**Robot vacuum cleaner and mop: product brief**

**Who and why**
- A consumer brand, which has its goods made under contract, wants one robot for homes with hard floors, rugs and pets.
- It sweeps, vacuums and damp-wipes in one run.

**Cleaning**
- Main cleaning strip at least 140 mm wide; sweeping reaches 40 mm past the body.
- Holds 300 ml of dust and 200 ml of water. The user removes both without tools, and nothing drips when parked.
- Rated 80 W; 60 minutes on a new, full battery.

**Getting about**
- Maps rooms and finds its way, also in the dark.
- Drives at 0.25 m/s and crosses sills and rug edges of 8 mm.
- Stops at stairs ahead, and at a 5 N touch on its front.

**Size and mass**
- Passes under furniture 105 mm high.
- Turns on the spot in a gap of 420 mm; soft bristles may bend.
- 3.6 kg at most, empty.

**Must fit**
- The brand's dock, which expects the belly 11 mm above the floor. Its two contacts (20 V, 1.8 A) stand 80.6 mm apart, 124.5 mm ahead of the body's centre.
- The dock's two suction ports, 22 to 60 mm behind the centre: one 58 to 95 mm to the right, one 70.5 to 97 mm to the left.
- The brand's battery pack: 14.8 V, 6,400 mAh, 133 x 37 x 37 mm.

**Safety**
- IEC 60335-2-2. The user can cut power to every drive by hand.

**Business**
- 50,000 a year; ex-works cost aim 100 US dollars.
- The maker moulds and assembles small appliances. Its tools take straight slides but no collapsing cores, and assembly is by hand with screwdrivers.

The designer's answer:

Directions are x aft, y left and heights above the belly, in mm.

**What the brief asks of the machine**

The worst cases are a wheel at an 8 mm sill, a jammed roller or wheel, and a full tank standing still. The dock fixes the belly height, the contacts and the place where dust must leave. At 50,000 a year almost every body part can pay for a mould.

**Fitting everything round the dock's ports**

1. *A round body, 350 across.* A D-shaped front gives a wider roller. At the same 350 width, though, its front corners lie 247 from the turning centre and need a 495 gap. The round body turns about its wheels, 8.4 behind its centre, and sweeps 2 x (175 + 8.4) = 367.

2. *The bin in the middle, the tank behind.* A single rear drawer for dust and water is simpler to empty, but the dock's ports lie 22 to 60 behind the centre. The bin therefore stands over them and lifts out under the lid. Its cut front corners let it in one way only. The tank slides in from behind, round a lobe that holds the fan.

3. *A laser scanner in a turret.* A camera saves height but fails in the dark. The turret stands over the fan and brings the height to 84 + 10.9 = 94.9.

4. *The battery crosswise behind the front caster.* It loads from below, under the bottom cover. The main board lies flat above it.

**Wheels that keep the belly at 11**

5. *Swinging arms with the motor on the pivot.* A motor on the wheel's axis would reach inboard past y = 83 (113.5 - 30.8), into the ends of the bin at 97.6. On the pivot, 55 ahead, it clears the bin, and its leads only twist by 30 degrees. The wheel drops 27.

6. *An upper stop sets the height.* The spring's rate is 79,300 x 0.8⁴ / (8 x 5.7³ x 42) = 0.52 N/mm. Stretched by 15, it pulls 7.8 N on a 31 lever, which presses the hanging tyre down with about 5 N. Raised, that grows to about 8 N. A wheel carries up to about 15 N, and while its share stays above 8 N the arm rests on its stop.

7. *Three gear stages of module 0.6.* The ratio is (47/13)² x 54/13 = 54.3. The motor's 4,400 rpm becomes 81 rpm, or 0.30 m/s on a 70 tyre.
 - Climbing 8 mm unaided takes about 15 N x 35 mm x 0.64 = 0.34 N m a wheel. The drive gives 0.2 rated and 0.47 at peak.
 - At peak the last mesh carries 0.47 / 0.0162 = 29 N, about 37 MPa at the tooth root (29 / (4 x 0.6 x 0.33)). A stalled motor draws 1.6 A and would triple that, past what acetal bears, so the bridge limits current to 0.5 A.
 - The inner of two 684 bearings sits inside the wheel, 2 mm from the tyre's middle plane, so the axle hardly bends.

**Picking up dirt on an uneven floor**

8. *A fixed roller and a floating guard.* A floating cleaning head needs a flexible duct and carries its drive along. Here the trough is screwed down and only the guard moves, by 3.5. The blades reach 19.8 - 7.4 - 10.9 = 1.5 into the pile. The guard's soft skirt follows the floor, and its 30 degree front ramp rides up on rugs.

9. *Roller drive.* A 12 V motor lies between bin and board and drives through 6.1 to 1. It gives 0.04 N m at 1,300 rpm, or 2 N at the blade tips. The controller cuts it at 2.2 A.

10. *One side brush*, front right, on a bought gearmotor. Its bristles reach about 51 past the rim.

11. *The air path* runs from trough through bin, pleated filter, fan and foam to a grille of about 600 mm² in the left side. The fan hangs in rubber grommets between foam seals. It takes 55 of the 80 W.

**Water that stays in the tank**

12. *Air pushes the water out.* A water pump in the robot would need a wet coupling at every removal, and a wick drips while parked. A small air pump presses on the water instead, through a soft nozzle. Four duckbill valves open at 3 kPa, and the full tank's head is only 0.5 kPa. But the check valve traps the pump's pressure, so the parked tank stays near 3 kPa. A vent that opens when the pump stops isn't in the model yet.

13. *The mop plate shakes* by 3 mm, 440 strokes a minute. Assuming 6 N of drag, the eccentric needs 6 x 1.5 = 9 N mm, and its gearmotor gives 30.

**Feeling and stopping**

14. The bumper slides 3.5 aft on slotted tongues. A leaf spring centres it, and two switches tell left from right. Six cliff sensors look down at the front and sides.

15. A rocker under the lid cuts the battery from every drive. The board's shared 5 V converter is also fed from the dock and keeps the laser turning there, so the laser needs a converter of its own behind the rocker, which the board still lacks.

**How the pieces are made**

- *ABS mouldings*: chassis, covers, shell, bumper, arms, trough, bin, tank. Walls are mostly 1.8 to 3, with draft. Where a parting line climbs an edge, that edge leans 3 degrees. Side openings use straight slides.
- *Polycarbonate*: lid and sensor windows.
- *Acetal*: gears, caster cup, roller bush and the mop's eccentric, which rub. One step gear serves in five places, so the cost aim buys one tool instead of three.
- *Glass-filled nylon*: the roller's gear plate, which holds motor, pins and bush at their centres.
- *Brass, turned and hobbed*: the roller pinion, pressed on a plain shaft where acetal would creep loose. The wheel pinions grip knurled shafts and can be acetal.
- *TPE* is moulded over wheel hubs, roller core and guard. *Silicone* makes keypad, nozzle and tank plug, *TPU* the caster roller and side brush, and an extruded *EPDM* strip the trough's rear lip.
- *Metal*: headed axles and stems, stamped charging pads and bumper spring, coiled wheel springs.
- *Die cut*: foam seals, flaps, labels, mop cloth.
- *FR4*: the main board, with four copper layers.
- *Bought*: laser, blower, motors, pump, battery, sensors, switches, valves, bearings, bristles and filter. Developing a scanner or a blower would sink the cost aim.

**Assembly and service**

1. Build caster, wheel arms and roller drive on the bench, and fit magnets, turret cap, laser and keypad to the top shell.
2. Fit caster, trough, cliff sensors and charging pads from below.
3. From above, lay in the arms, then their housings, switches and springs.
4. Add roller drive, brush motor, duct, fan, exhaust, pump, sensors and board.
5. Plug in the looms. Those of fan and laser run between ribs beside the bin's well and through forks on the exhaust cover. The laser's lead has a loop, so it is plugged in with the shell held above.
6. Screw on the top shell from below with eight screws, snap in the rocker, then slide on the bumper and screw on its strip.
7. Fit the battery, close the bottom cover with six screws, and add the side brush.
8. Bin, lid, roller, guard and tank go in by hand.

**Check against the brief**

- Strip 140: met, 156, less two gaps where the guard's bars pass, 4 mm wide in the blades and 9 mm in the bristles.
- Reach 40 past the body: met, about 51 toward the front right; straight sideways it is about 24.
- Dust 300 ml: met. 54 x 191 x 43 gives 440 ml, less about 65 for filter, inlet chimney, finger wells and corners.
- Water 200 ml: met, about 270 ml.
- Removal without tools: met; the lid lifts off its magnets, and a pull of about 25 N frees the tank.
- No dripping: missed until the vent is in. The trapped pressure leaves the valves close to opening, and each degree of warming adds about 0.35 kPa. With the vent, 3 kPa outweighs 0.5 kPa of head; to be tested.
- 80 W: to be measured, with 25 W left for everything but the fan.
- 60 minutes: to be tested. At 80 W a new pack gives 14.8 x 6.4 / 80 = 1.18 h, or 71 minutes.
- Mapping in the dark: to be tested.
- All in one run: open on rugs. Roller, fan and mop work together, but the mop can't rise, so it needs a lifter.
- 0.25 m/s: met at 14.4 V, 0.30 at the motor's rated speed; at 12 V, on a nearly flat pack, about 0.25, to be tested.
- 8 mm sills: to be tested. The 25 mm caster roller finds them harder than the wheels do, and the guard's bars, 4.7 above the floor when pushed up, rub over them. A full tank also takes about 2 N off the caster (2.6 N x 114 / 133), so the load left on it must be worked out, and weight moved forward if that is too little.
- Stairs ahead: to be tested. No sensor looks down at the rear, so reversing relies on the map. A robot that falls downstairs can hurt someone, so the controller must back up only over floor that it has just crossed, or off the dock, which the manual must tell the user to keep well away from stairs; to be tested with a full tank.
- 5 N touch: to be tested. The bumper slides only within 35 degrees of straight aft, so a square hit on the side may go unfelt; the slots must then fan wider.
- Height 105: met, 94.9. The turret has no switch, so a low edge can wedge it; its cap must get one.
- Gap 420: met, 367 for the body and about 384 with the side brush's soft arms.
- Mass 3.6 kg: estimated at 3.2, to be weighed.
- Dock and battery: contacts, ports and pack match; belly at 10.9 with both arms on their stops.
- IEC 60335-2-2: to be tested. Hand cut-off: met on battery, after lifting the lid; missed on the dock, where the shared 5 V supply drives the laser until that has its own converter.
- Cost: not costed. The shared gear, bought modules and simple tools serve it.
- Assembly with screwdrivers: missed. The tank's cover is welded, and axles and pinions are pressed in, so the maker needs an ultrasonic welder and a hand press, or must buy these groups ready joined.
- Service: wheel arms, roller drive and brush motor come out only after the top shell. I accept that for a closed belly.

design.py (build123d, millimetres) builds the pieces and their assembly, and ends with product, the parts list, where each made piece names the folder of its shop programs. Its other words: bodies: what moves as one, the first standing still; joins: how the copies of a body hold; joints: a tree, each at 0 in the pose drawn; after: joints that move first; stops: copies that meet at the end of a range; loops: pins that close a linkage; couples: gears, screws, belts and cables; followers: pushed along until they touch; springs: their two ends; cables: drawn only; order: each copy with the way it comes from, and how far; show: about six seconds of the product at work; along: threaded on before the wire is fixed; beside: lies by the product; bends: pressed aside as the other moves; yearly: how many are made in a year; spec: the ratings, loads, sizes and flows of such a product; turn: leaves its place by turning; drives: what moves each axis. Part 1 of 5:

FILE: design.py
"""Robot frame: x aft, y to the robot's left, z toward the floor that it cleans; the belly is z = 0 and the top is at -z."""
import math
from functools import cache

from build123d import *


# Mouldings
WALL = 2.6
SIDE_WALL = 3
VESSEL_WALL = 2.2
RIB = 1.4
EAR_D = 8
THIN = 1.8
DRAFT = 0.6
SHUT_OFF = 3  # lean of an edge that the mould's parting climbs
COVE = 1  # inside corners between walls
RIB_COVE = 0.6  # at the roots of ribs and bosses
GATE_ROOM = 0.7  # for a gate's stub, in the piece that faces it
GAP = 0.3

# Thread-forming screws: (shank, head, head height, pilot, clearance hole, boss)
LARGE = 2.9, 5.5, 2.4, 2.3, 3.3, 6
SMALL = 2.2, 4.2, 1.8, 1.75, 2.5, 4.6
TINY = 2, 3.8, 1.66, 1.6, 2.1, 4.2

# Body
RADIUS = 175
RIM_Z = -9
SHOULDER_Z = -44  # the side wall turns into the round top edge
SHOULDER_R = 174.4
EDGE_ROUND = 24
TOP_Z = -65
CEILING_Z = TOP_Z + WALL
TOP_R = 160.3
FLAT_R = 142  # flat part of the belly
RAMP_ROUND = 57
COVER_R = 172.5
COVER_FOOT_Z = -10
LAND = 170, -8.8  # flat land round the cover's rim
DECK_Z = -12
DECK_TOP_Z = DECK_Z - 2.5
FENCE_Z = -22
DECK_R = 171.5
JOINT_Z = -38  # the walls of chassis and top shell meet here
SIDE_X = 17  # the fixed side wall begins
SHELL_GATE = -22, -10
SEAM_Y = -104, 108
BELLY_X = 16
BELLY_STEP = 12.5, -84.5  # right of this y, the belly begins further forward

# Tank bay
STEP_X = 76
LEDGE_Z = -5
LEDGE_RIBS_Y = -67, -85, -102, 84, 103
BAY_X = 87
HORN_Y = 124
HORN_X = 98.5
HORN_SLANT = 41
HORN_TIP = 111.1, 134.5  # at the shoulder
BAY_WALL_Y = HORN_Y - 0.5
LOBE_Y = -57, 48.5
LOBE_R = 151
LOBE_CORNERS = 28, 17
LOBE_STEP = 0.8
RAIL_SCREWS = (128, -60.2), (128, 54.5)
RAIL_Z = -32
RAIL_R = 5.5
RAIL_RIBS_X = 108, 119.5
TAIL_R = 162.5
RING_R = 151
RING_Z = -56
BAY_RIBS_Y = 71.5, 96.5
BAY_RIB_X = 106
GATE_MARKS = (90, -44.5), (90, 36), (90, 0)
NOZZLE_Y = -105
CONTACTS_Y = 85

# Emptying ports in the belly
PORT_X = 22, 60
PORTS_Y = (-95, -58), (70.5, 97)

# Bottom cover
ROLLER_BAY = (-52.5, -83), (-43, SEAM_Y[0]), (90, SEAM_Y[0]), (90, SEAM_Y[1]), (-43, SEAM_Y[1]), (-52.5, 83)
WHEEL_SLOT = (-45, 111.5), (40.5, 111.5), (40.5, 134), (23.7, 134), (23.7, 147.5), (-36, 148.5), (-45, 141)
DISH = (-109, -114), (-118, -77), (-86, -67), (-51, -92), (-48, -128), (-84, -141)
DISH_DEPTH = 4
COVER_SCREWS = (-120.5, -65.5), (-120.5, 65.5), (48.5, -126), (48.5, 126), (-56, -94.5), (-62.5, 92.5)
COVER_SEATS_Z = -3, -3, -3, -3, -3.6, -9
CLIFFS = (153, 163.5), (155.5, 114), (160, 77)  # radius and bearing, on each side
CLIFF_SIZE = 28, 10
CLIFF_SEAT_Z = -9
CLIFF_SOCKET = 8.4, 0
PADS = (-124.5, -40.3), (-124.5, 40.3)
PAD_SIZE = 17, 16
PAD_T = 0.5
PAD_Z = 0.5
PAD_ROUND = 2.5
PAD_FOOT = 16.7, 19.7, -5.5  # its screw and its end from the pad's middle, its seat
PAD_TAB = 4.8, -11.8, -22  # push-on tab 4.8 x 0.5: width, shoulder, tip
TAB_GRIP = 6.3  # how far a receptacle goes onto its tab
FLAG = 6.3, 8.6  # where its lead leaves it: aside, and from its mouth
RATING_PLATE = -95, -63, -51, 51
LABELS = (-82, 80.5), (42, -29.5)
LABEL_SIZE = 23, 51, 0.2

# Bumper
BUMP = 3.5  # travel
BUMP_FAN = 35  # it gives way up to this angle on either side of straight aft
BUMPER_END_X = 10
NOSE_R, NOSE_X = 162.8, 1.3  # front edge of cover and deck, and its centre
STRIP_R = 165.6
LIP_R = 157
LIP_Z = CEILING_Z + 0.6
STRIP_SCREW_R = 168.8
STRIP_SCREW_ANGLES = 97, 122, 150.5, -150.5, -122, -97
STRIP_SEAT_Z = -8.4
TONGUE_Z = -8.2
GUIDES = (-122, -92), (-122, 92)
GUIDE_D = 5
SKIDS = (-20, -157.5), (-20, 157.5)
STOP_RIB_Y = 65
WINDOW_ANGLES = 180, -103, 103
WINDOW_SIZE = 26, 10
WINDOW_Z = -38
LEAF_X = -158
LEAF_Z = -26, -30
LEAF_T = 0.3
LEAF_ROOT = 14
LEAF_ARM = 40
LEAF_ANGLE = 6
LEAF_PRELOAD = 7
LEAF_FOOT = -146, 12  # its rear edge and half width
LEAF_BEND_R = 1.5
LEAF_SCREWS = (-150, -8), (-150, 8)
LEAF_RIB_Y = 49
LEAF_FOOT_Z = LEAF_Z[1] - 2.5
BUMP_PAD = -127, 102  # presses the switch
BUMP_ANGLE = 25  # the switches look this far outward
BUMP_GAP = 1.7
BUMP_PRESS = 2
BUMP_SWITCH_Z = -26

# Gears, all of one module
MODULE = 0.6
SHIFT = 0.3
BACKLASH = 0.08
PINION_TEETH, STEP_TEETH, WHEEL_TEETH, IDLER_TEETH, SOCKET_TEETH = 13, 47, 54, 26, 22
STEP_FACES = 3.2, 4.4
STEP_GATE, IDLER_GATE = 2.8, 3.5  # on the gear's face, from its axis
GEAR_FACE = 4
GEAR_HUB = 3.6
PIN_D = 2
PIN_SEAT = PIN_D - 0.02
PIN_PLAY = 0.15  # each way, in a slot
ROLLER_SHAFT = 2.3
PINION_BORE = ROLLER_SHAFT - 0.02
PINION_LEAD = 0.2
PINION_L = 4
PINION_R = MODULE * (PINION_TEETH / 2 + 1 + SHIFT)

# Drive wheels; w runs outboard from the inner face of the arm
WHEEL_D = 70
WHEEL_Y = 113.5, 130
TREAD_R = 32.8
HUB_R = 31
LUGS = 18
PIVOT = -46.5, -27  # x, z
ARM = 55
ARM_ANGLE = 33  # hanging free
SWING = 30
ARM_Y = 130.6
ARM_W = 15.4
ARM_ROUNDS = 13.1, 16.5, 16.5, 19  # round the motor, both step gears and the axle
ARM_WALL = 1.6
ARM_SEAT_W = 9
EAR_R = 4.3
SHIELD_R = 28.5
SHIELD_W = -3.1
HORN = 31  # spring lever
HORN_T = 3.6
TRUNNION_D = 7
TRUNNION_L = 3
SLEEVE_R = 13.7
BEARING_W = -9, 1.4
GEAR_W = 2.1, 5.7, 9.3
GEAR_PLAY = 0.15
FIRST_PIN_W, SECOND_PIN_W = -1.7, 0.3
WELL_X = -63, 31, 44.5
WELL_Y = 112, 133.5, 146.6
HOOD_R = WHEEL_D / 2 + 1.3
HOUSING_EARS = (-68.5, 130), (50.5, 114.5), (-14, 152.4)
HOUSING_EAR_TURNS = 0, 160, -90
HOUSING_SPIGOT = 5, 1.1  # under the first two ears
SPRING_Y = 143
SPRING_L = 60
SPRING_D = 6.5
SPRING_WIRE = 0.8
SPRING_COILS = 42
SPRING_FREE = 45
PEG_D = 3.4
KEEPER_W = ARM_W - 1.6
WHEEL_MOTOR = 24.4, 30.8, 2, 6.2, 6.4, 8.5, 3  # can, length, shaft, its end, boss, screws from the middle, their thread
DROP_SWITCH_Y = 132.1

# Caster
CASTER = -132, 0
CASTER_WELL_D = 46
CASTER_FLOOR_Z = -21
CASTER_BOSS_Z = -31
CASTER_BEAD_Z = -37.3
CASTER_FINGER_W = 3
TRAIL = 7
CASTER_TURN = -15
CASTER_ROLLER_D = 25
CASTER_ROLLER_W = 18
CASTER_AXLE_Z = -1.6
CASTER_POCKET_Z = -15.2
STEM_D = 4

# Roller trough and drive; w runs outboard from the gear plate's inner face
ROLLER = -22, -7.4  # x, z
TROUGH_AXIS = ROLLER[0], -11
TROUGH_R = 20.5
TROUGH_Y = 86
TROUGH_LEDGE_Z = -6
TROUGH_FLANGE_Z = -0.4
TROUGH_BACK_X = 0.9
TROUGH_EARS = (-55, -60), (-55, 60)
TROUGH_SCREWS = (11, 93), (-5, 104.5)
LATCHES_Y = -43, 43
TAB_SLOTS_Y = -60, -20, 20, 60
TAB_SLOT_X = -47.6, -45
LATCH_SLOT_X = 6, 14
LIP_Y = -82, 84
LIP_SECTION = (0, 0), (4.5, 0), (4.5, 0.7), (2, 0.8), (6.5, 4.1), (6.2, 4.6), (0, 0.8)
INLET = 31, -30, -17  # half width, z from, z to
GEARBOX_Y = -96
GEARBOX_W = 12
ROLLER_GEAR_W = 2.2, 6.8, 10
IDLER_HUB = ROLLER_GEAR_W[1] - 2 - GEAR_PLAY
SOCKET_BUSH = 10, 13, 5
ROLLER_MOTOR_AT = -30, -47.1
ROLLER_MOTOR = 27.7, 37.8, ROLLER_SHAFT, 12, 10, 8, 2.5
ROLLER_MOTOR_TURN = 125
GEARBOX_SCREWS = (-1.8, -6.4), (-10.6, -34.4), (-14.2, -52)
GEARBOX_MOUNTS = (-8.5, -82), (-8.5, -60)
GEARBOX_PEGS = (-8.5, -74), (-8.5, -52)
GEARBOX_PEG_D = 3
GEARBOX_FOOT = -14, -3, -48, 2.6  # x from, x to, y of its end, thickness there
GEARBOX_MOUNT_Z = -42.8
SQUARE = 5

# Roller and guard
CORE_D = 16
CORE_L = 160
CORE_BORE = 10.4  # across flats
CORE_COVE = 2
BANK_R = 10  # outside of the strips' channels
BLADE_RING = 10.5, 2  # at the blades' ends: radius, width
CHANNEL = 2.4, 6.8, 3.4  # for a bristle strip: width, floor, and how far its ends lead and its middle trails
BLADE_R = 19.8
BLADE_T = 2, 1  # at root and tip
BLADE_SWEEP = 25  # its ends lead and its middle trails by this angle
BRISTLE_R = 20.4
TUFTS = [z for z in range(2, 75, 4) if not 23 < z < 33]  # from the middle; the guard's bars pass in the gap
TUFT = 1, 2.6
BUSH = 14, 93, 100  # across flats, from, to
CAP_SHIELD_D = 24
DRIVE_CAP_L = 17
BEARING_CAP_L = BUSH[1] - CORE_L / 2 - 0.1
GUARD_Z = 1.4, 3.2  # pushed up against the trough
GUARD_X = -46.9, 15.5
GUARD_NOSE = -51.8, -2.2
GUARD_RAMP_W = 160
FLOAT = 3.5  # the guard sinks by this much until its hooks catch; on a level floor, by 2.2
GUARD_BARS = 28, 2, 6.2  # y, width, lowest face
BARB = 0.8
TAB_W = 12
TAB_CATCH_Z = TROUGH_LEDGE_Z - 2 - FLOAT
TAB_TIP = TAB_SLOT_X[0] + 1.3, TAB_CATCH_Z - 1.9
LATCH_CATCH_Z = TROUGH_FLANGE_Z - 2 - FLOAT
LATCH = 11, 1.3, 3.65  # width, thickness, outer radius of its bend
LATCH_BEND = sum(LATCH_SLOT_X) / 2, DECK_Z + GAP + LATCH[2]
SKIRT = 2.2, 5.5, 0.6  # soft lip: root, height, depth of its groove
SKIRT_X = -38, -0.4

# Tank and mop
TANK_R = 171.5
TANK_Z = -2, -53.6
TANK_Y = 121.6
TANK_PLAY = 1.1  # beside the rails, which alone guide it
TANK_LOBE_R = LOBE_R + 2.8
GRIPS = 8, 20  # hollows in its back for finger and thumb: bearing, diameter
RUNNER_X = BAY_X + 8, 132
LEAD_IN = 4.5, 2.6
CATCH_Y = -1.2, 2.8  # outboard of the rail's middle
CATCH = 1.3, 12.4, 4.4  # depth, sole, thickness
AIR_PORT_X = BAY_X + 9
VALVE_PORT_D = 5.8
SLIDE_PADS = (98, 75), (158, 38)
DRY_CELL = 113, 72
FILLER = 112, -92
DRIPS = (140, -78), (154, -48), (154, 48), (140, 78)
MOP_MOTOR_AT = 103, 90
MOP_POSTS = (122, -101), (122, 101)
SHAFT_SEAL = 3, 1, 4.7  # O-ring: bore, cord, and its pocket
MOP_X = BAY_X + 2
MOP_Z = 4.4, 6.8
MOP_NOSE = STEP_X + 1, -1
MOP_SEAT_Z = 5.6
MOP_THROW = 1.5
CAM_D = 8
POST_D = 5.2
CLOTH_T = 5  # the floor presses its pile in by 1 mm

# Side brush
BRUSH = -84.5, -115.5
BRUSH_TURN = 80
BRUSH_HUB_R = 13.5
BRUSH_ARM = 44
BRUSH_R = 84
BRUSH_SLOPE = 8
BRUSH_MOTOR_AT = -88, -90
BRUSH_EARS = (-104, -103), (-69.8, -100.5)
BRUSH_EAR_Z = -22
BRUSH_MOTOR_Z = -48

# Dust bin, fan and lid
BIN_WELL = 6, 68, 101
BIN_KEY = 13, 11  # the front corners of well and bin are cut off, so that it goes in one way only
BIN_GRIP = 26, 48, 4, 22  # finger wells over its middle
BIN_Z = -14.8, -59.6
BIN_GAP = 1.6
BIN_END = 97.6
BIN_LUG = 37, 12, -46  # x, width, catch
FLAP_ROOT = 10
FILTER_SEAL = 2, 1.4  # free and squeezed
OUTLET = -45, 20, -47, -18  # y from, y to, z from, z to
GASKET_T = 2.5
SEAL_T = 2.2
FAN = 114, -6
FAN_Z = -15.2
FAN_H = 26
FAN_TURN = -30
FAN_INLET_D = 32
FAN_MOUTH = -28, 16.6, 29.7, -1.6, -20.4  # in the fan's own frame: x, y from, y to, z from, z to
MOUTH_SEAL = 3, 2.1  # free and squeezed
FAN_EARS = (135, -37), (137, 25), (92, -42)
FAN_EAR_Z = -24
GROMMET = 5, 7.5, 10, 1.5  # bore, groove, outside, each collar
DUCT_EARS = (88, -33), (116, 20.5)
DUCT_EAR_Z = -10.4
DUCT_Z = -13.6
DUCT_FLANGE = OUTLET[0] - 4.7, OUTLET[1] + 4.7, -52  # y from, y to, top
EXHAUST_Z = JOINT_Z + 1.6  # top of the channel from fan to grille
EXHAUST_SCREWS = (86, 21.2), (62, 140)
VENT_ANGLE = 65
VENT_Z = -18, -23, -28, -33
VENT_SLOT = 48, 3.2
FOAM = 52, 162, 5  # width, radius of its face, thickness
LID_R = 157
LID_Z = TOP_Z - 3
LID_EDGE = 1.2
MAGNETS = (-80, -122), (-80, 122), (76.5, -75), (76.5, 75)
SCOOP = 67.4, 24, 149, 6  # a fingertip gets under the lid here: bearing, width, radius at which it ends, depth
MAGNET = 4, 2
MAGNET_Z = TOP_Z + MAGNET[1]
MAGNET_PLAY = 0.5  # lid and shell shrink unlike, so each socket is a slot toward the middle

# Laser scanner
TURRET = 110, 0
TURRET_R = 35
TURRET_Z = -84
BROW_Z = TURRET_Z + 5  # top of the windows
LASER_SCREW_R = 42
LASER_SCREW_ANGLES = 40, 120, 240, 320
LASER_Z = -55.4
LASER_SOCKET_R = 29
LASER_PULLEYS = 25, 5
LASER_BELT = 41, -58.5, 1.5  # between the pulleys, height, cord

# Electrics
BATTERY = -78.5, 0
BATTERY_SIZE = 37, 133, 37
BATTERY_FLOOR_Z = -42
BATTERY_SOCKET = BATTERY[0], 79, -30
NICHE = 17, 86  # for the pack's plug: width, end
BOARD_Z = -49
BOARD_T = 1.6
BOARD_X = -58
BOARD_Y = 72
BOARD_R = 150
BOARD_SCREWS = (-66, -58), (-66, 58), (-128, -52), (-128, 52)
KEYS = (-112, -12), (-112, 12)
SHELL_SCREWS = (-108, -82), (-108, 82), (39, -142), (39, 142), (78, -136), (78, 136)
SPEAKER = -88, 108
SPEAKER_D = 28
PUMP = 77, -74, -20
HOSE = 2, 4, 6  # bore, outside, bend radius
PUMP_SIZE = 13, 40
WALL_SENSOR = 157, 98  # radius and bearing of its screw, on each side
DOCK_SENSOR_AT = -149, -14.6
SENSOR_PEG = 2 * DOCK_SENSOR_AT[1]  # from the screw
SLIDE_R = 162.5  # openings in the side wall are cut from here outward
POWER_AT = -24, 22, TOP_Z + 5.5  # the rocker's seat, in a well under the lid
POWER_TABS = -7, 0
POWER_TAB_L = 20
POWER_CUT_OUT = 19.4, 13
SWITCH_FREE = 7.2  # plunger's tip from the mounting holes; it trips at 6.4 and bottoms at 5.1
SWITCH_PRESS = 1.5
SWITCH_HOLE = 3.25
SWITCH_T = 5.8
SWITCH_PEG = 1.95
PLUG_Z = BOARD_Z - BOARD_T - 2.8
SIDE_PLUGS = {"wheel": -79, "sensors": -97, "brush": -115, "speaker": -115, "pump": -125}  # x along the board's ends
REAR_PLUGS = {"roller": -45, "laser": -32, "fan": -15, "mop": 2, "switch": 16, "battery": 38}  # y along its rear edge
NOSE_PLUGS = {"dock": -22, "pads": 22}
NOSE_PLUG_X = -145.5
LOOM_Y = 106.6  # between the bin's well and the left wheel housing
LOOM_W = 4.6
LOOM_RIBS_X = 22, 40
LOOM_FORKS = (75.5, 62), (75.5, 92)


def polar(length, angle, start=(0, 0)):
    return start[0] + length * math.cos(math.radians(angle)), start[1] + length * math.sin(math.radians(angle))


def bearing(a, b):
    return math.degrees(math.atan2(b[1] - a[1], b[0] - a[0]))


def meet(a, ra, b, rb):
    """The point ra from a and rb from b, right of the line from a to b."""
    d = math.dist(a, b)
    return polar(ra, bearing(a, b) - math.degrees(math.acos((d * d + ra * ra - rb * rb) / (2 * d * ra))), a)


def centres(teeth, other, shift=0):
    return MODULE * ((teeth + other) / 2 + shift)


def meshed(turn, at, teeth, other_at, other_teeth):
    """How a gear stands so that it meshes with one that has a tooth at turn."""
    line = bearing(at, other_at)
    return line + 180 - 180 / other_teeth - (turn - line) * teeth / other_teeth


def both(points):
    return [(x, side * y) for x, y in points for side in (-1, 1)]


def within(origin, angle, *points):
    """Points of a frame that stands at that origin and bearing."""
    return [polar(y, angle + 90, polar(x, angle, origin)) for x, y in points]


def flipped(points, side):
    return [(x, side * y) for x, y in points]


# Places that follow from the sizes
AXLE_RUNNING = polar(ARM, ARM_ANGLE - SWING, PIVOT)
FIRST_GEAR = polar(centres(PINION_TEETH, STEP_TEETH), -14.5)
SECOND_GEAR = meet(FIRST_GEAR, centres(PINION_TEETH, STEP_TEETH), (ARM, 0), centres(PINION_TEETH, WHEEL_TEETH))
ARM_SHAFTS = (0, 0), FIRST_GEAR, SECOND_GEAR, (ARM, 0)
HORN_ANGLE = -90 - ARM_ANGLE
ARM_SCREWS = (26.4, 11.2), (45, -19.3), polar(16.3, HORN_ANGLE)
ROOF_Z = polar(math.hypot(*ARM_SCREWS[1]), bearing((0, 0), ARM_SCREWS[1]) + ARM_ANGLE - SWING, PIVOT)[1] - EAR_R  # the arm's upper stop
LEVER_SILL_Z = ROOF_Z + 4
SPRING_X = PIVOT[0] + PEG_D / 2
SPRING_Z = PIVOT[1] - HORN
DROP_SWITCH_X = PIVOT[0] + HORN_T / 2 + SWITCH_FREE - SWITCH_PRESS
BUMP_SWITCH_AT = polar(-1.5, 90 - BUMP_ANGLE, polar(BUMP_GAP + SWITCH_FREE, -BUMP_ANGLE, BUMP_PAD))
DROP_SCREW, DROP_PEG = ((DROP_SWITCH_X, DROP_SWITCH_Y + y) for y in (-SWITCH_HOLE, SWITCH_HOLE))
BUMP_SCREW, BUMP_PEG = (polar(y, 90 - BUMP_ANGLE, BUMP_SWITCH_AT) for y in (-SWITCH_HOLE, SWITCH_HOLE))
BUMP_SWING = math.degrees(math.asin(BUMP / (2 * GUIDES[1][1])))  # with one side in and the other out
TANK_SLOT_Y = RAIL_SCREWS[0][1] - RAIL_R - TANK_PLAY, RAIL_SCREWS[1][1] + RAIL_R + TANK_PLAY
ROLLER_STEP = polar(centres(PINION_TEETH, SOCKET_TEETH), -64.5, ROLLER)
ROLLER_IDLER = meet(ROLLER_MOTOR_AT, centres(PINION_TEETH, IDLER_TEETH, SHIFT), ROLLER_STEP, centres(IDLER_TEETH, STEP_TEETH, -SHIFT))
ROLLER_MOTOR_SCREWS = [polar(r, ROLLER_MOTOR_TURN, ROLLER_MOTOR_AT) for r in (-ROLLER_MOTOR[5], ROLLER_MOTOR[5])]
WHEEL_RATIO = (STEP_TEETH / PINION_TEETH) ** 2 * WHEEL_TEETH / PINION_TEETH
ROLLER_RATIO = STEP_TEETH * SOCKET_TEETH / PINION_TEETH**2
STRIP_SCREWS = [polar(STRIP_SCREW_R, a) for a in STRIP_SCREW_ANGLES]
LASER_SCREWS = [polar(LASER_SCREW_R, a) for a in LASER_SCREW_ANGLES]
CLIFF_PLACES = [Rot(0, 0, side * a) * Pos(r, 0) * Rot(0, 0, side * 90) for r, a in CLIFFS for side in (-1, 1)]
WALL_SENSORS_AT = [polar(WALL_SENSOR[0], side * WALL_SENSOR[1]) for side in (-1, 1)]
SENSOR_PEGS = *both([polar(-SENSOR_PEG, WALL_SENSOR[1] + 90, WALL_SENSORS_AT[1])]), polar(-SENSOR_PEG, 90, DOCK_SENSOR_AT)
PAD_SCREWS = both([polar(PAD_FOOT[0], 90, PADS[1])])
PAD_TABS = both([polar((PAD_SIZE[1] - PAD_T) / 2, -90, PADS[1])])
FAN_PLACE = Pos(*FAN) * Rot(0, 0, FAN_TURN)
FAN_SEAT_Z = FAN_EAR_Z + GROMMET[3]
FAN_WASHER_Z = FAN_EAR_Z - 2 - GROMMET[3]
BULKHEAD = FAN_MOUTH[0] - MOUTH_SEAL[1] - THIN / 2
LEAF_TIP_X = LEAF_X - (LEAF_RIB_Y - LEAF_ROOT) * math.tan(math.radians(LEAF_ANGLE))


# Sketches
def rect(x0, x1, y0, y1, radius=0):
    with BuildSketch() as sketch:
        with Locations(((x0 + x1) / 2, (y0 + y1) / 2)):
            Rectangle(abs(x1 - x0), abs(y1 - y0))
        if radius:
            fillet(sketch.vertices(), radius)
    return sketch.sketch


def centred(width, height, radius=0, at=(0, 0)):
    return rect(at[0] - width / 2, at[0] + width / 2, at[1] - height / 2, at[1] + height / 2, radius)


def discs(d, *points):
    with BuildSketch() as sketch:
        with Locations(*(points or [(0, 0)])):
            Circle(d / 2)
    return sketch.sketch


def each(sketches):
    return Sketch([face for sketch in sketches for face in sketch.faces()])


def outline(points, radius=0):
    area = sum(a[0] * b[1] - b[0] * a[1] for a, b in zip(points, [*points[1:], points[0]]))
    with BuildSketch() as sketch:
        Polygon(*(points if area > 0 else points[::-1]), align=None)
        if radius:
            fillet(sketch.vertices(), radius)
    return sketch.sketch


def wrap(points, radii):
    """A band drawn round circles, which are listed anticlockwise."""
    ends = list(zip(points, radii))
    normals = [bearing(a, b) - math.degrees(math.acos((ra - rb) / math.dist(a, b))) for (a, ra), (b, rb) in zip(ends, ends[1:] + ends[:1])]
    with BuildSketch() as sketch:
        with BuildLine():
            for k, (at, r) in enumerate(ends):
                come, go, (ahead, r_ahead) = normals[k - 1], normals[k], ends[(k + 1) % len(ends)]
                ThreePointArc(polar(r, come, at), polar(r, come + (go - come) % 360 / 2, at), polar(r, go, at))
                Line(polar(r, go, at), polar(r_ahead, go, ahead))
        make_face()
    return sketch.sketch


def slot(d, at, angle, play):
    """A hole that gives that much play each way along a bearing."""
    return wrap([polar(way * play, angle, at) for way in (-1, 1)], [d / 2] * 2)


def arc_outline(*steps):
    """A closed outline through points; a step of three numbers is reached by an arc of that radius."""
    with BuildSketch() as sketch:
        with BuildLine():
            for a, b in zip(steps, [*steps[1:], steps[0]]):
                RadiusArc(a[:2], b[:2], b[2]) if len(b) == 3 else Line(a[:2], b)
        make_face()
    return sketch.sketch


@cache
def teeth_outline(teeth, shift):
    """Involute teeth, 20 degrees, with one tooth on +x."""
    pressure = math.radians(20)
    pitch = MODULE * teeth / 2
    base, tip, root = pitch * math.cos(pressure), pitch + MODULE * (1 + shift), pitch - MODULE * (1.25 - shift)

    def half(r):
        roll = math.acos(min(base / r, 1))
        return math.degrees((math.pi / 2 + 2 * shift * math.tan(pressure) - BACKLASH / MODULE) / teeth + math.tan(pressure) - pressure - math.tan(roll) + roll)

    radii = root, (max(root, base) + tip) / 2, tip
    edges = []
    for k in range(teeth):
        rise, fall = ([polar(r, k * 360 / teeth + way * half(r)) for r in radii] for way in (-1, 1))
        edges += [Edge.make_three_point_arc(*rise), Edge.make_line(rise[2], fall[2]), Edge.make_three_point_arc(*fall[::-1])]
        edges.append(Edge.make_line(fall[0], polar(root, (k + 1) * 360 / teeth - half(root))))
    return Sketch([Face(Wire(edges))])


# Features
def drafted(sketch, z0, z1, draft=DRAFT, at=None):
    """The sketch drawn from z0 to z1, narrowing on its way; it has its own size at z0, or at the height given."""
    neutral = Plane((0, 0, z0 if at is None else at), z_dir=(0, 0, z1 - z0))
    prisms = [Solid.extrude(face.moved(Pos(0, 0, z0)), (0, 0, z1 - z0)) for face in sketch.faces()]
    return [prism.draft([f for f in prism.faces() if abs(f.normal_at().Z) < 0.5], neutral, draft) if draft else prism for prism in prisms]


def pad(sketch, z0, z1, draft=DRAFT, at=None, on=Location(), mode=Mode.ADD):
    add([on * solid for solid in drafted(sketch, z0, z1, draft, at)], mode=mode)


def pocket(sketch, z0, z1, draft=DRAFT, at=None, on=Location()):
    pad(sketch, z0, z1, draft, at, on, Mode.SUBTRACT)


def rooted(sketch, z0, z1, draft=DRAFT, at=None, radius=RIB_COVE, floor=None):
    """Like drafted, with the foot flared into the floor at z0, as far as that floor reaches."""
    [ground] = drafted(centred(600, 600), z0, z0 + math.copysign(1, z0 - z1), 0)
    walls = []
    for wall in drafted(sketch, z0, z1, draft, at):
        stood = wall.fuse(ground)
        flared = stood.fillet(radius, corners(stood).filter_by(level(z0))).cut(ground)
        walls += flared.intersect(Compound(drafted(floor, z0, z1, 0))).solids() + [wall] if floor else flared.solids()
    return walls


def cored(sketch, z0, z1, draft=DRAFT, at=None, radius=COVE):
    """Like drafted, with the rim at z1 rounded: it leaves a pocket with a coved floor."""
    return [core.fillet(radius, core.edges().filter_by(level(z1))) for core in drafted(sketch, z0, z1, draft, at)]


def holes(d, points, z0, z1, on=Location()):
    pocket(discs(d, *points), z0, z1, 0, on=on)


def pilots(screw, points, z0, z1):
    """Drafted holes from z0, in which the screws form their threads."""
    pocket(discs(screw[3], *points), z0, z1, at=(z0 + z1) / 2)


def bosses(screw, points, z0, z1, depth, shape=rooted):
    """Screw bosses that end at z1, with their pilot holes."""
    add(shape(discs(screw[5], *points), z0, z1, at=z1))
    pilots(screw, points, z1, z1 + math.copysign(depth, z0 - z1))


def corners(part, hollow=True):
    """The edges at which two faces meet in an inside corner, or in an outside one."""
    met, found = {}, ShapeList()
    for face in part.faces():
        for edge in face.edges():
            other = met.setdefault(edge, face)
            if other is not face:
                a, b = face.normal_at(edge @ 0.5), other.normal_at(edge @ 0.5)
                if a.dot(b) < 0.9 and (a.cross(b).dot(edge % 0.5) < 0) == hollow:
                    found.append(edge)
    return found


def level(*heights):
    """Picks the edges that lie at one of these heights."""
    return lambda edge: any(all(abs((edge @ along).Z - z) < 0.001 for along in (0, 0.5, 1)) for z in heights)


def turned(*steps, mode=Mode.ADD):
    revolve(Plane.XZ * arc_outline(*steps), Axis.Z, mode=mode)


ALONG_X = Plane.YZ.location  # sketches in y and z
ALONG_Y = Plane.XZ.location  # sketches in x and z, drawn toward -y


def facing(angle):
    """Sketches that face outward at that bearing."""
    return Rot(0, 0, angle) * ALONG_X


# Body
@cache
def lobe(grow=0):
    with BuildSketch() as sketch:
        Circle(LOBE_R + grow)
        add(rect(40, RADIUS, LOBE_Y[0] - grow, LOBE_Y[1] + grow), mode=Mode.INTERSECT)
        for y, radius in zip(LOBE_Y, LOBE_CORNERS):
            fillet(sketch.vertices().sort_by_distance((LOBE_R - 10, y))[0], radius + grow)
    return sketch.sketch


def behind_horns(grow=0):
    bend = HORN_X - grow * math.tan(math.radians(HORN_SLANT / 2)), HORN_Y + grow
    side = (BAY_X - grow, HORN_Y + grow), bend, polar(130, HORN_SLANT, bend)
    with BuildSketch() as sketch:
        add(outline([*side, *flipped(side, -1)[::-1]]))
        fillet([v for v in sketch.vertices() if abs(v.X - bend[0]) < 1], 8 - grow)
    return sketch.sketch


def tank_bay(lobe_grow, room=None, root=5):
    """The tank's room behind the front wall and round the lobe."""
    with BuildSketch() as sketch:
        add(room or rect(BAY_X, 190, -HORN_Y - 1, HORN_Y + 1))
        add(lobe(lobe_grow), mode=Mode.SUBTRACT)
        fillet([v for v in sketch.vertices() if v.X < BAY_X + 4 and abs(v.Y) < 100], root)
    return sketch.sketch


@cache
def ahead_of_nose():
    return rect(-200, SIDE_X, -200, 200) - discs(2 * NOSE_R, (NOSE_X, 0))


@cache
def wheel_well(grow=0):
    (front, arm_end, rear), (inner, lane, outer) = WELL_X, WELL_Y
    front, inner = front - grow, inner - grow
    arm_end, rear, lane, outer = (size + grow for size in (arm_end, rear, lane, outer))
    return outline([(front, inner), (rear, inner), (rear, lane), (arm_end, lane), (arm_end, outer), (front, outer)], 1.5)


def on_both_sides(sketch):
    return sketch + sketch.mirror(Plane.XZ)


def saddles(side):
    """Half seats for the arm's motor sleeve and trunnion."""
    sleeve = drafted(discs(2 * SLEEVE_R + GAP, PIVOT), -side * (WELL_Y[0] - 2.5), -side * (WELL_Y[0] + 1), 0)
    trunnion = drafted(discs(TRUNNION_D + GAP, PIVOT), -side * (WELL_Y[2] - 1), -side * (WELL_Y[2] + 3), 0)
    return [ALONG_Y * seat for seat in sleeve + trunnion]


def bay_wall_seats():
    """Half seats in the bay's front wall for the air nozzle and the mop contacts."""
    return [ALONG_X * seat for seat in drafted(discs(6, (NOZZLE_Y, JOINT_Z)) + centred(14, 5, 0, (CONTACTS_Y, JOINT_Z)), BAY_X - 4, BAY_X + 2, 0)]


def trough_opening():
    return rect(-49.6, 3.8, -96, 96) + rect(-35.5, 3.8, -109.5, 0) + rect(-36, -8.4, 0, 102.6)


def cliff_windows(grow=0):
    return each(place * centred(CLIFF_SIZE[0] + 2 * grow, CLIFF_SIZE[1] + 2 * grow, 2.5 + grow) for place in CLIFF_PLACES)


def ports(grow=0):
    return each(rect(PORT_X[0] - grow, PORT_X[1] + grow, y0 - grow, y1 + grow, max(2 + grow, 2)) for y0, y1 in PORTS_Y)


def keyed(front, rear, half, corner, radius, grow):
    """An oblong with its front corners cut off, grown all round."""
    front, rear, half, corner = front - grow, rear + grow, half + grow, corner + grow * (2 - math.sqrt(2))
    side = (rear, half), (front + corner, half), (front, half - corner)
    return outline([*side, *flipped(side, -1)[::-1]], radius + grow)


def bin_well(grow=0):
    return keyed(*BIN_WELL, BIN_KEY[0], 3, grow)


def battery_bay(grow=0):
    return centred(BATTERY_SIZE[0] + 1.2 + 2 * grow, BATTERY_SIZE[1] + 1.2 + 2 * grow, 1 + grow, BATTERY)


def battery_niche(grow=0):
    return rect(BATTERY[0] - NICHE[0] / 2 - grow, BATTERY[0] + NICHE[0] / 2 + grow, BATTERY_SIZE[1] / 2 - 3, NICHE[1] + grow, 1 + grow)


def rails(grow=0):
    return each(wrap([(BAY_X - 1, y), (x, y)], [RAIL_R + grow] * 2) for x, y in RAIL_SCREWS) & rect(BAY_X - 0.5, 200, -100, 100)


def belly_front(sink=0):
    return rect(BELLY_X + sink, STEP_X - sink, SEAM_Y[0] + GAP + sink, SEAM_Y[1] - GAP - sink) + rect(BELLY_STEP[0] + sink, 30, SEAM_Y[0] + GAP + sink, BELLY_STEP[1] - sink)


@cache
def chassis_hull():
    """Deck, belly, lobe and the ledges that carry the tank."""
    inner_y, under = (SEAM_Y[0] + GAP, SEAM_Y[1] - GAP), LEDGE_Z - WALL - 0.2
    with BuildSketch() as belly:
        add(belly_front() + lobe())
        fillet([v for v in belly.vertices() if STEP_X - 1 < v.X < BAY_X and abs(v.Y) < 70], 3)
    with BuildPart() as hull:
        deck = discs(2 * DECK_R) - ahead_of_nose() - behind_horns(3)
        pad(deck, DECK_TOP_Z, DECK_Z, 0)
        pad(belly.sketch, DECK_TOP_Z, 0, at=0)
        fillet([e for e in hull.faces().sort_by(Axis.Z)[-1].edges() if e.center().X > STEP_X - 1], 1.2)
        pad(rect(70, 160, *inner_y), DECK_TOP_Z, LEDGE_Z, at=0)
        pad(rect(70, 160, -BAY_WALL_Y, BAY_WALL_Y), DECK_TOP_Z, under)
        pad(rect(BAY_X - 3.2, 160, -BAY_WALL_Y, BAY_WALL_Y), DECK_TOP_Z, JOINT_Z)
        pocket(tank_bay(LOBE_STEP), LEDGE_Z, JOINT_Z - 1)
        fillet(corners(hull).filter_by(level(DECK_Z)), COVE)
        facets = on_both_sides(Pos(BAY_X + 0.1, BAY_WALL_Y) * Rot(0, 0, 45) * rect(0, 1, -1.5, 1.5))
        pocket(facets, JOINT_Z, DECK_TOP_Z, 2, at=DECK_TOP_Z)  # so that the wall's edges lean
        hollows = [
            (belly_front(2) + lobe(-1.7), -2),
            (rect(70, BAY_X - 2, inner_y[0] + 2, inner_y[1] - 2), LEDGE_Z - 2),
            (rect(72, BAY_X - 2, -HORN_Y + 2.5, HORN_Y - 2.5), under - 2),
        ]
        for plan, floor in hollows:
            add(cored(plan, JOINT_Z - 1, floor, at=-2), mode=Mode.SUBTRACT)
        pocket(on_both_sides(wheel_well()) + trough_opening(), DECK_Z, DECK_TOP_Z, 0)
    return hull.part


@cache
def hull_floor(z):
    """The hull's level faces at that height."""
    return Sketch([Pos(0, 0, -z) * face for face in chassis_hull().faces().filter_by(Plane.XY) if abs(face.center().Z - z) < 0.001])


def chassis_rails():
    """The tank's rails along the lobe, with lip, ribs and a seat for a shell screw."""
    with BuildPart() as rail:
        pad(rails() - lobe(0.3), JOINT_Z, RAIL_Z)
        for side, (_, y) in zip((-1, 1), RAIL_SCREWS):  # gussets to the front wall
            pad(rect(BAY_X - 0.5, BAY_X + 5.9, y + side * (RAIL_R - 1), y + side * (RAIL_R + 5.9)) - discs(12, (BAY_X + 5.9, y + side * (RAIL_R + 6.05))), JOINT_Z, RAIL_Z)
        ribs = [rect(0, BAY_X + 5, -100, 100), *[rect(x, x + 1.2, -100, 100) for x in RAIL_RIBS_X]]
        pocket(rails(-1.3) - lobe(-1) - ribs, RAIL_Z, JOINT_Z + WALL)
        holes(LARGE[4], RAIL_SCREWS, JOINT_Z, RAIL_Z)
    return rail.part


def duct_notch():
    return rect(BIN_WELL[1] - 1, BIN_WELL[1] + 4, DUCT_FLANGE[0] - GAP, DUCT_FLANGE[1] + GAP)


def chassis_bin_well():
    walls = bin_well(2) - bin_well()
    cradles = [PUMP[1] - 12, PUMP[1] + 12]
    with BuildPart() as well:
        add(rooted(walls, DECK_TOP_Z, JOINT_Z, radius=COVE, floor=hull_floor(DECK_TOP_Z)))
        pad(walls & (rect(BELLY_X + 1, 100, -200, 200) + belly_front(1)), -2, DECK_TOP_Z, at=DECK_TOP_Z)
        add(rooted(walls & rect(PORT_X[0], 100, -200, 200), -2, DECK_TOP_Z, at=DECK_TOP_Z, floor=belly_front(1.5)))
        pocket(duct_notch(), JOINT_Z - 1, -2, at=-2)
        pocket(rect(2, BIN_WELL[0] + COVE + 0.4, -INLET[0] - 5.3, INLET[0] + 5.3), JOINT_Z - 1, DECK_TOP_Z, at=DECK_Z)
        add(rooted(ports(1.7), -2, BIN_Z[0], radius=COVE))
        pad(each(rect(BIN_WELL[1] + 1, BAY_X - 1, y - 0.9, y + 0.9) for y in cradles), LEDGE_Z - 1.5, PUMP[2])
        pad(each(rect(BIN_WELL[1] + 1, STEP_X - 1, y - 0.9, y + 0.9) for y in cradles), -1.5, LEDGE_Z - 1.5, at=LEDGE_Z - 1.5)
        holes(PUMP_SIZE[0], [(PUMP[0], PUMP[2])], -cradles[0] + 2, -cradles[1] - 2, on=ALONG_Y)
    return well.part


def exhaust_walls():
    """Middle lines of the walls that lead the air from the fan, between bin and tank bay, to the grille: at the fan, ahead and aft."""
    side = (FOAM[0] + THIN) / 2
    rim = math.sqrt((DECK_R - 0.6) ** 2 - side**2)
    fan = *within(FAN, FAN_TURN, (BULKHEAD, 44.5), (BULKHEAD, 11.5)), (82.5, 26.2), (BIN_WELL[1] + 1, 26.2)
    front = (BIN_WELL[1] - 1, BIN_WELL[2] + 0.5), (55.5, 122), *within((0, 0), VENT_ANGLE, (152, side - 7), (158, side), (rim, side))
    aft = (BAY_X - 2.4, HORN_Y - 1.5), (BAY_X - 2.4, HORN_Y + 4.2), *within((0, 0), VENT_ANGLE, (154.8, -side), (rim, -side))
    return fan, front, aft


def fan_mouth(grow=0):
    _, y0, y1, z0, z1 = FAN_MOUTH
    return rect(y0 - grow, y1 + grow, z0 + grow, z1 - grow)


def exhaust_coves():
    """Where the channel's walls meet the lobe and the bin's well; their flanks lie inside those walls."""
    fan, front, _ = exhaust_walls()
    (x, y), (x_side, _) = fan[-1], front[0]
    well, lobe_wall = bin_well(1.85) - bin_well(GAP), lobe(-GAP) - lobe(-1.4)
    junctions = (fan, lobe_wall, discs(9, fan[0]) & lobe(-GAP)), (fan, well, rect(x - 1, x + 4, y, y + 4)), (front, well, rect(x_side - 8, x_side - 1, BIN_WELL[2], SEAM_Y[1] - 1.5))
    coves = []
    for points, wall, near in junctions:
        with BuildSketch() as cove:
            add((bent_strip(points, THIN - GAP, 1) + wall) & near)
            offset(amount=COVE + GAP)
            offset(amount=-COVE - GAP)
        coves += drafted(cove.sketch, -2, EXHAUST_Z, at=DECK_TOP_Z)
    return coves


def chassis_exhaust():
    """The exhaust channel, with ribs for its foam, and the ribs that grip the looms beside it"""
    fan, front, aft = (bent_strip(points, THIN, 1) for points in exhaust_walls())
    width, face, thick = FOAM
    with BuildPart() as channel:
        add(rooted(fan, -2, EXHAUST_Z, 0.5, at=DECK_TOP_Z))
        add(rooted(front + aft, DECK_TOP_Z, EXHAUST_Z, 0.5, floor=hull_floor(DECK_TOP_Z) & discs(2 * FOAM[1])))
        pad(front & rect(0, BAY_X, 0, SEAM_Y[1] - 1.5), -2, DECK_TOP_Z, 0.5, at=DECK_TOP_Z)
        pocket(FAN_PLACE * rect(BULKHEAD - 2, BULKHEAD + 2, *FAN_MOUTH[1:3]), EXHAUST_Z, FAN_Z + FAN_MOUTH[3])
        ribs = each(rect(x, x + RIB, width / 2 - 2, width / 2 + 0.5) for x in (face - RIB, face + thick))
        pad(Rot(0, 0, VENT_ANGLE) * on_both_sides(ribs), DECK_TOP_Z, EXHAUST_Z, 0.5)
        for point, floor in zip(EXHAUST_SCREWS, (-2, DECK_TOP_Z)):
            bosses(SMALL, [point], floor, EXHAUST_Z, 7)
        pad(each(rect(x, x + RIB, BIN_WELL[2] + 1, LOOM_Y - LOOM_W / 2) for x in LOOM_RIBS_X), -2, PIVOT[1], at=PIVOT[1])
        pad(each(rect(x, x + RIB, LOOM_Y + LOOM_W / 2, WELL_Y[0] - 0.8) for x in LOOM_RIBS_X), DECK_TOP_Z, PIVOT[1], at=PIVOT[1])
    return channel.part


def chassis_wheel_well():
    with BuildPart() as well:
        add(rooted(wheel_well(THIN) - wheel_well(), DECK_TOP_Z, PIVOT[1], radius=THIN / 2, floor=hull_floor(DECK_TOP_Z) - trough_opening().mirror(Plane.XZ)))
        pad(rect(WHEEL_SLOT[0][0] + 1, WELL_X[2], WELL_Y[0] - THIN, WELL_Y[0]), DECK_Z, -WALL - 0.1)
        add(rooted(rect(WELL_X[0], WELL_X[2], WELL_Y[0] - THIN, WELL_Y[0]), DECK_Z, -8, radius=THIN / 2, floor=hull_floor(DECK_Z) - trough_opening().mirror(Plane.XZ)))
        pad(each(wrap([ear, polar(3.2, a, ear)], [1.6] * 2) for ear, a in zip(HOUSING_EARS, HOUSING_EAR_TURNS)), DECK_TOP_Z, PIVOT[1] + 1)
        bosses(LARGE, HOUSING_EARS, DECK_TOP_Z, PIVOT[1], 11)
        pad(discs(HOUSING_SPIGOT[0], *HOUSING_EARS[:2]) - discs(LARGE[0] + 0.1, *HOUSING_EARS[:2]), PIVOT[1], PIVOT[1] - HOUSING_SPIGOT[1], 3)
    return well.part


def caster_fingers():
    """Two sprung fingers whose beads hold the caster's stem; ramps on both sides let it be pushed in and pulled out"""
    bore, bead, tip = STEM_D / 2 + 0.1, STEM_D / 2 - 0.35, CASTER_BEAD_Z - 1.3
    with BuildPart() as fingers:
        turned((bore, CASTER_BOSS_Z), (bore - 0.03, CASTER_BEAD_Z + 1.1), (bead, CASTER_BEAD_Z + 0.3), (bead, CASTER_BEAD_Z - 0.3), (bore + 0.3, tip), (bore + 1.1, tip), (bore + 1.25, CASTER_BOSS_Z))
        pad(centred(12, CASTER_FINGER_W), CASTER_BOSS_Z, tip, SHUT_OFF, mode=Mode.INTERSECT)
    return Pos(*CASTER) * fingers.part

def chassis_nose():
    """Battery bay and caster well, with the bosses of the board and the bumper spring"""
    with BuildPart() as nose:
        add(rooted(battery_bay(2), DECK_TOP_Z, BATTERY_FLOOR_Z - 2, radius=COVE))
        add(rooted(battery_niche(2), DECK_TOP_Z, BATTERY_SOCKET[2], radius=COVE))
        add(rooted(discs(CASTER_WELL_D + 4, CASTER), DECK_TOP_Z, CASTER_FLOOR_Z - 2, radius=COVE))
        add(rooted(discs(STEM_D + 5, CASTER), CASTER_FLOOR_Z - 2, CASTER_BOSS_Z, radius=COVE))
        add(caster_fingers())
        bosses(SMALL, BOARD_SCREWS[:2], BATTERY_FLOOR_Z - 2, BOARD_Z, 5.6)
        add(rooted(discs(LARGE[5], *BOARD_SCREWS[2:]), DECK_TOP_Z, BOARD_Z, at=BOARD_Z))
        pilots(SMALL, BOARD_SCREWS[2:], BOARD_Z, BOARD_Z + 8)
        pad(each(centred(2, 5, 0, (BATTERY[0] - 17.5, y)) for _, y in KEYS), BATTERY_FLOOR_Z - 2, BOARD_Z)  # bear the board behind the keys
        bosses(SMALL, LEAF_SCREWS, CASTER_FLOOR_Z - 2, LEAF_FOOT_Z, 9)
        bosses(SMALL, [DOCK_SENSOR_AT], CASTER_FLOOR_Z - 2, WINDOW_Z + 1, 8, drafted)
    return nose.part


def chassis_ribs():
    """The fence behind the bumper, and the ribs under the bin and between deck and cover"""
    fence = discs(2 * NOSE_R - 0.6, (NOSE_X, 0)) - discs(2 * (NOSE_R - WALL), (NOSE_X, 0))
    with BuildPart() as ribs:
        add(rooted(fence & rect(-RADIUS, SIDE_X - 2, -RADIUS, RADIUS), DECK_TOP_Z, FENCE_Z, radius=COVE, floor=discs(2 * NOSE_R - 2, (NOSE_X, 0))))
        lengthwise = [rect(BELLY_X + 1.5, BIN_WELL[1] - 1.5, y - RIB / 2, y + RIB / 2) for y in (-45, -15, 15, 45)]
        add(rooted(Sketch() + lengthwise + rect(41 - RIB / 2, 41 + RIB / 2, PORTS_Y[0][1] + 1, PORTS_Y[1][0] - 1), -2, BIN_Z[0]))
        webs = [rect(-100 - RIB, -100, 24, 113), rect(-100 - RIB, -66, 112, 112 + RIB), rect(-128, -100, 74, 74 + RIB)]
        add(rooted(Sketch() + webs + [web.mirror(Plane.XZ) & rect(-RADIUS, 0, -80, 0) for web in webs[::2]], DECK_Z, -7))
    return ribs.part


def tongue_rings():
    """The bumper's tongues slide between these on the deck and on the cover."""
    return discs(GUIDE_D + 8, *GUIDES) - discs(GUIDE_D + 5.4, *GUIDES) + (discs(7, *SKIDS) - discs(4.4, *SKIDS))


def chassis_belly_bosses():
    """For the cover, the trough, the bumper's tongues and the charging pads"""
    with BuildPart() as posts:
        for point, seat in zip(COVER_SCREWS, COVER_SEATS_Z):
            add(rooted(discs(LARGE[5], point), DECK_Z, seat - THIN))
        pad(discs(LARGE[5], *TROUGH_EARS) + discs(SMALL[5], TROUGH_SCREWS[1]), DECK_Z, TROUGH_LEDGE_Z - 2)
        pad(discs(SMALL[5], TROUGH_SCREWS[0], (7, -TROUGH_SCREWS[0][1])), DECK_Z, TROUGH_FLANGE_Z - 2)
        pad(discs(GUIDE_D + 3, *GUIDES) + tongue_rings(), DECK_Z, COVER_FOOT_Z - 0.1, 0)
        pad(discs(GUIDE_D, *GUIDES), COVER_FOOT_Z - 0.1, TONGUE_Z + 0.1, 0)
        crown = PAD_Z - PAD_T
        add(rooted(each(centred(16, 13.4, 2, at) - centred(13.2, 10.6, 1, at) for at in PADS), DECK_Z, crown, at=crown))
        bosses(SMALL, PAD_SCREWS, DECK_Z, PAD_FOOT[2], 6.5)
        pad(each(rect(STEP_X - 0.5, STEP_X + 7.5, y - 0.5, y + 0.5) for y in LEDGE_RIBS_Y), LEDGE_Z, LEDGE_Z + 0.6, 0)
    return posts.part


def chassis_top_bosses():
    """For the top shell, fan, duct, side brush drive, wall sensor, bump switches and speaker"""
    with BuildPart() as posts:
        add(rooted(discs(10.4, *SHELL_SCREWS), DECK_TOP_Z, JOINT_Z, radius=COVE))
        pad(discs(LARGE[5], COVER_SCREWS[5]), DECK_TOP_Z, -19.5)
        pad(discs(LARGE[5], *TROUGH_EARS), DECK_TOP_Z, DECK_TOP_Z - 3.5)
        pad(each(centred(GROMMET[1], RIB, 0, at) + centred(RIB, GROMMET[1], 0, at) for at in FAN_EARS), -2, FAN_SEAT_Z, at=FAN_SEAT_Z)
        pad(discs(GROMMET[0], *FAN_EARS), -2, FAN_WASHER_Z, at=FAN_WASHER_Z)  # the screws seat on these, and leave the grommets soft
        pilots(SMALL, FAN_EARS, FAN_WASHER_Z, FAN_WASHER_Z + 10.5)
        bosses(LARGE, DUCT_EARS, -2, DUCT_EAR_Z, 8.3)
        bosses(LARGE, BRUSH_EARS, DECK_TOP_Z, BRUSH_EAR_Z, 8)
        pad(on_both_sides(wrap([WALL_SENSORS_AT[1], polar(NOSE_R - 2, WALL_SENSOR[1])], [RIB] * 2)), DECK_TOP_Z, FENCE_Z)
        bosses(SMALL, WALL_SENSORS_AT, DECK_TOP_Z, WINDOW_Z + 1, 8)
        for point, floor in zip(SENSOR_PEGS, (DECK_TOP_Z, DECK_TOP_Z, CASTER_FLOOR_Z - 2)):
            pad(discs(3.8, point), floor, WINDOW_Z + 1, at=WINDOW_Z + 1)
        pad(discs(SWITCH_PEG, *SENSOR_PEGS), WINDOW_Z + 1, WINDOW_Z - 1.5, 0)
        bosses(TINY, both([BUMP_SCREW]), DECK_TOP_Z, BUMP_SWITCH_Z, 5)
        pad(discs(3.8, *both([BUMP_PEG])), DECK_TOP_Z, BUMP_SWITCH_Z, at=BUMP_SWITCH_Z)
        pad(discs(SWITCH_PEG, *both([BUMP_PEG])), BUMP_SWITCH_Z, BUMP_SWITCH_Z - 3, 0)
        pad(discs(SPEAKER_D + 3.2, SPEAKER) - discs(SPEAKER_D + 0.2, SPEAKER), DECK_TOP_Z, DECK_TOP_Z - 2.5, 0)
    return posts.part


def chassis_hollows():
    """Emptying ports and marks in the belly; wells, notches and holes behind the covers."""
    return [
        *drafted(ports(), 0, BIN_Z[0]),
        *drafted(discs(8, *GATE_MARKS[:2]) - discs(2.4, *GATE_MARKS[:2]) + discs(3.5, GATE_MARKS[2]), 0, -0.4, 0),
        *drafted(discs(13, (LOBE_R - 0.5, 0)), 0, -1, 0),  # thumb hollow
        *drafted(rect(2, BIN_WELL[0] + 0.4, -INLET[0] - 5.3, INLET[0] + 5.3), JOINT_Z - 1, DECK_Z + 1, at=DECK_Z),
        *cored(battery_bay(), DECK_Z, BATTERY_FLOOR_Z, radius=0.5),  # the cells' ends leave no more room
        *drafted(battery_niche(), DECK_Z, BATTERY_SOCKET[2] + 2),
        *drafted(centred(13.2, 7.2, 0, BATTERY_SOCKET[:2]), BATTERY_SOCKET[2] + 2, BATTERY_SOCKET[2], 0),
        *cored(discs(CASTER_WELL_D, CASTER), DECK_Z, CASTER_FLOOR_Z),
        *drafted(discs(STEM_D + 0.2, CASTER), CASTER_FLOOR_Z, CASTER_BOSS_Z, 0),
        *drafted(discs(7, *SHELL_SCREWS), DECK_Z, JOINT_Z + WALL),
        *drafted(discs(LARGE[4], *SHELL_SCREWS), JOINT_Z + WALL, JOINT_Z, 0),
        *drafted(discs(3.4, *BOARD_SCREWS[2:]), 0, BOARD_Z + 9.5, at=DECK_Z),
        *drafted(discs(LARGE[3], *COVER_SCREWS), 0, -20, at=DECK_Z),
        *drafted(discs(LARGE[3], *TROUGH_EARS), 0, DECK_TOP_Z - 2, at=DECK_Z),
        *drafted(discs(SMALL[3], *TROUGH_SCREWS), 0, DECK_TOP_Z, at=-9),
        *drafted(each(centred(PAD_TAB[0] + 0.5, 1.2, 0, at) for at in PAD_TABS) + discs(12.2, BRUSH) + each(place * centred(8.3, 4.3, 0, CLIFF_SOCKET) for place in CLIFF_PLACES), DECK_Z, DECK_TOP_Z, 0),
        *drafted(discs(3, *[polar(r, a, SPEAKER) for r, step in ((4.5, 60), (9.5, 30)) for a in range(0, 360, step)]), DECK_Z, DECK_TOP_Z, 0),
        *saddles(-1),
        *saddles(1),
        *bay_wall_seats(),
    ]


def make_chassis():
    well = chassis_wheel_well()
    with BuildPart() as chassis:
        add(chassis_hull())
        add([chassis_rails(), chassis_bin_well(), well, well.mirror(Plane.XZ), chassis_nose()])
        add([chassis_ribs(), chassis_exhaust()])
        add(exhaust_coves())
        add([chassis_belly_bosses(), chassis_top_bosses()])
        add(chassis_hollows(), mode=Mode.SUBTRACT)
        belly = chassis.faces().filter_by(Plane.XY).group_by(Axis.Z)[-1].sort_by(SortBy.AREA)[-1]
        fillet([e for rim in belly.inner_wires() if rim.center().X < PORT_X[1] for e in rim.edges()], 0.8)
    return chassis.part


def belly_section(sink):
    """Flat belly and the ramp at its rim, sunk by that much."""
    radius = RAMP_ROUND - sink
    return (0, -sink), (FLAT_R, -sink), (COVER_R, math.sqrt(radius**2 - (COVER_R - FLAT_R) ** 2) - RAMP_ROUND, radius), (COVER_R, -13), (0, -13)


def dish(sink):
    """The hollow in which the side brush's arms turn."""
    rim = outline(DISH, 18).face()
    floor = scale(rim, 0.6, about=BRUSH, mode=Mode.PRIVATE).face()
    return Solid.make_loft([Pos(0, 0, 0.2 - sink) * rim.outer_wire(), Pos(0, 0, -DISH_DEPTH - sink) * floor.outer_wire()], ruled=True)


def cover_room():
    """The hollow side of the bottom cover, round its collars and screw wells."""
    with BuildPart() as room:
        turned(*belly_section(WALL))
        add(dish(WALL - 0.1), mode=Mode.SUBTRACT)
        pocket(rect(STEP_X - WALL, 200, -HORN_Y - WALL, HORN_Y + WALL), 0, LEDGE_Z - WALL)
        pocket(behind_horns(WALL) - rect(0, 200, -HORN_Y, HORN_Y), 0, -14)
        collars = [
            *drafted(cliff_windows(1.3), 0, CLIFF_SEAT_Z, at=CLIFF_SEAT_Z),
            *drafted(discs(CASTER_WELL_D + 3.4, CASTER), 0, COVER_FOOT_Z),
            *drafted(discs(2 * BRUSH_HUB_R + 7, BRUSH), 0, -8.6),
            *[drafted(discs(11, point), 0, seat - THIN)[0] for point, seat in zip(COVER_SCREWS, COVER_SEATS_Z)],
            *drafted(tongue_rings(), 0, TONGUE_Z + 0.2),
        ]
        add(collars, mode=Mode.SUBTRACT)
    return room.part


def belly_edges(part, area):
    """Edges of the cover's outer skin that lie within the area."""
    def on_skin(point):
        beyond = max(math.hypot(point.X, point.Y) - FLAT_R, 0)
        return abs(point.Z + RAMP_ROUND - math.sqrt(RAMP_ROUND**2 - beyond**2)) < 0.01 and any(face.is_inside((point.X, point.Y, 0)) for face in area.faces())

    return [edge for edge in part.edges() if all(on_skin(edge @ along) for along in (0, 0.5, 1))]


def make_bottom_cover():
    with BuildPart() as cover:
        turned(*belly_section(0)[:3], (COVER_R, COVER_FOOT_Z), (0, COVER_FOOT_Z))
        pocket(discs(2 * RADIUS) - discs(2 * LAND[0]), LAND[1], 0, -20)
        pad(discs(11, COVER_SCREWS[5]), 0, COVER_SEATS_Z[5] - THIN)
        add(dish(0), mode=Mode.SUBTRACT)
        pocket(rect(STEP_X, 200, -HORN_Y, HORN_Y, 2), 0, LEDGE_Z)
        pocket(behind_horns(), 0, COVER_FOOT_Z - 1)
        pocket(each(centred(22, 22, 2.5, at) for at in PADS), 0, -0.5, 0)
        pocket(rect(*RATING_PLATE, 4), 0, -0.3, 0)
        add(cover_room(), mode=Mode.SUBTRACT)
        openings = [
            *drafted(ahead_of_nose() + on_both_sides(outline(WHEEL_SLOT, 2)), 0, COVER_FOOT_Z - 1, 0),
            *drafted(outline(ROLLER_BAY, 1.5) + discs(CASTER_WELL_D, CASTER), 0, COVER_FOOT_Z, at=COVER_FOOT_Z),
            *drafted(cliff_windows(), 0, COVER_FOOT_Z, at=CLIFF_SEAT_Z),
            *drafted(discs(2 * BRUSH_HUB_R + 1.6, BRUSH), 0, -6.8),
            *drafted(discs(2 * BRUSH_HUB_R + 4.6, BRUSH) - discs(2 * BRUSH_HUB_R + 3.4, BRUSH), 0, -DISH_DEPTH - 0.6, 0),
            *drafted(discs(10, BRUSH) + discs(LARGE[4], *COVER_SCREWS), 0, DECK_Z, 0),
            *drafted(centred(18, 9, 0, (ROLLER_STEP[0], SEAM_Y[0])), 0, -3, 0),  # clears the roller drive
            *[drafted(discs(8, point), 0, seat)[0] for point, seat in zip(COVER_SCREWS, COVER_SEATS_Z)],
            *drafted(each(centred(PAD_SIZE[0] + 0.5, PAD_SIZE[1] + 0.5, PAD_ROUND + 0.4, at) for at in PADS), 1, -WALL, 0),
        ]
        add(openings, mode=Mode.SUBTRACT)
        fillet(belly_edges(cover, discs(CASTER_WELL_D + 1, CASTER)), 2.5)
        fillet(belly_edges(cover, on_both_sides(rect(-46, 41, 111, 149))), 0.8)
        fillet(belly_edges(cover, cliff_windows(0.5) - discs(2 * BRUSH_ARM + 10, BRUSH)), 0.6)
    return cover.part
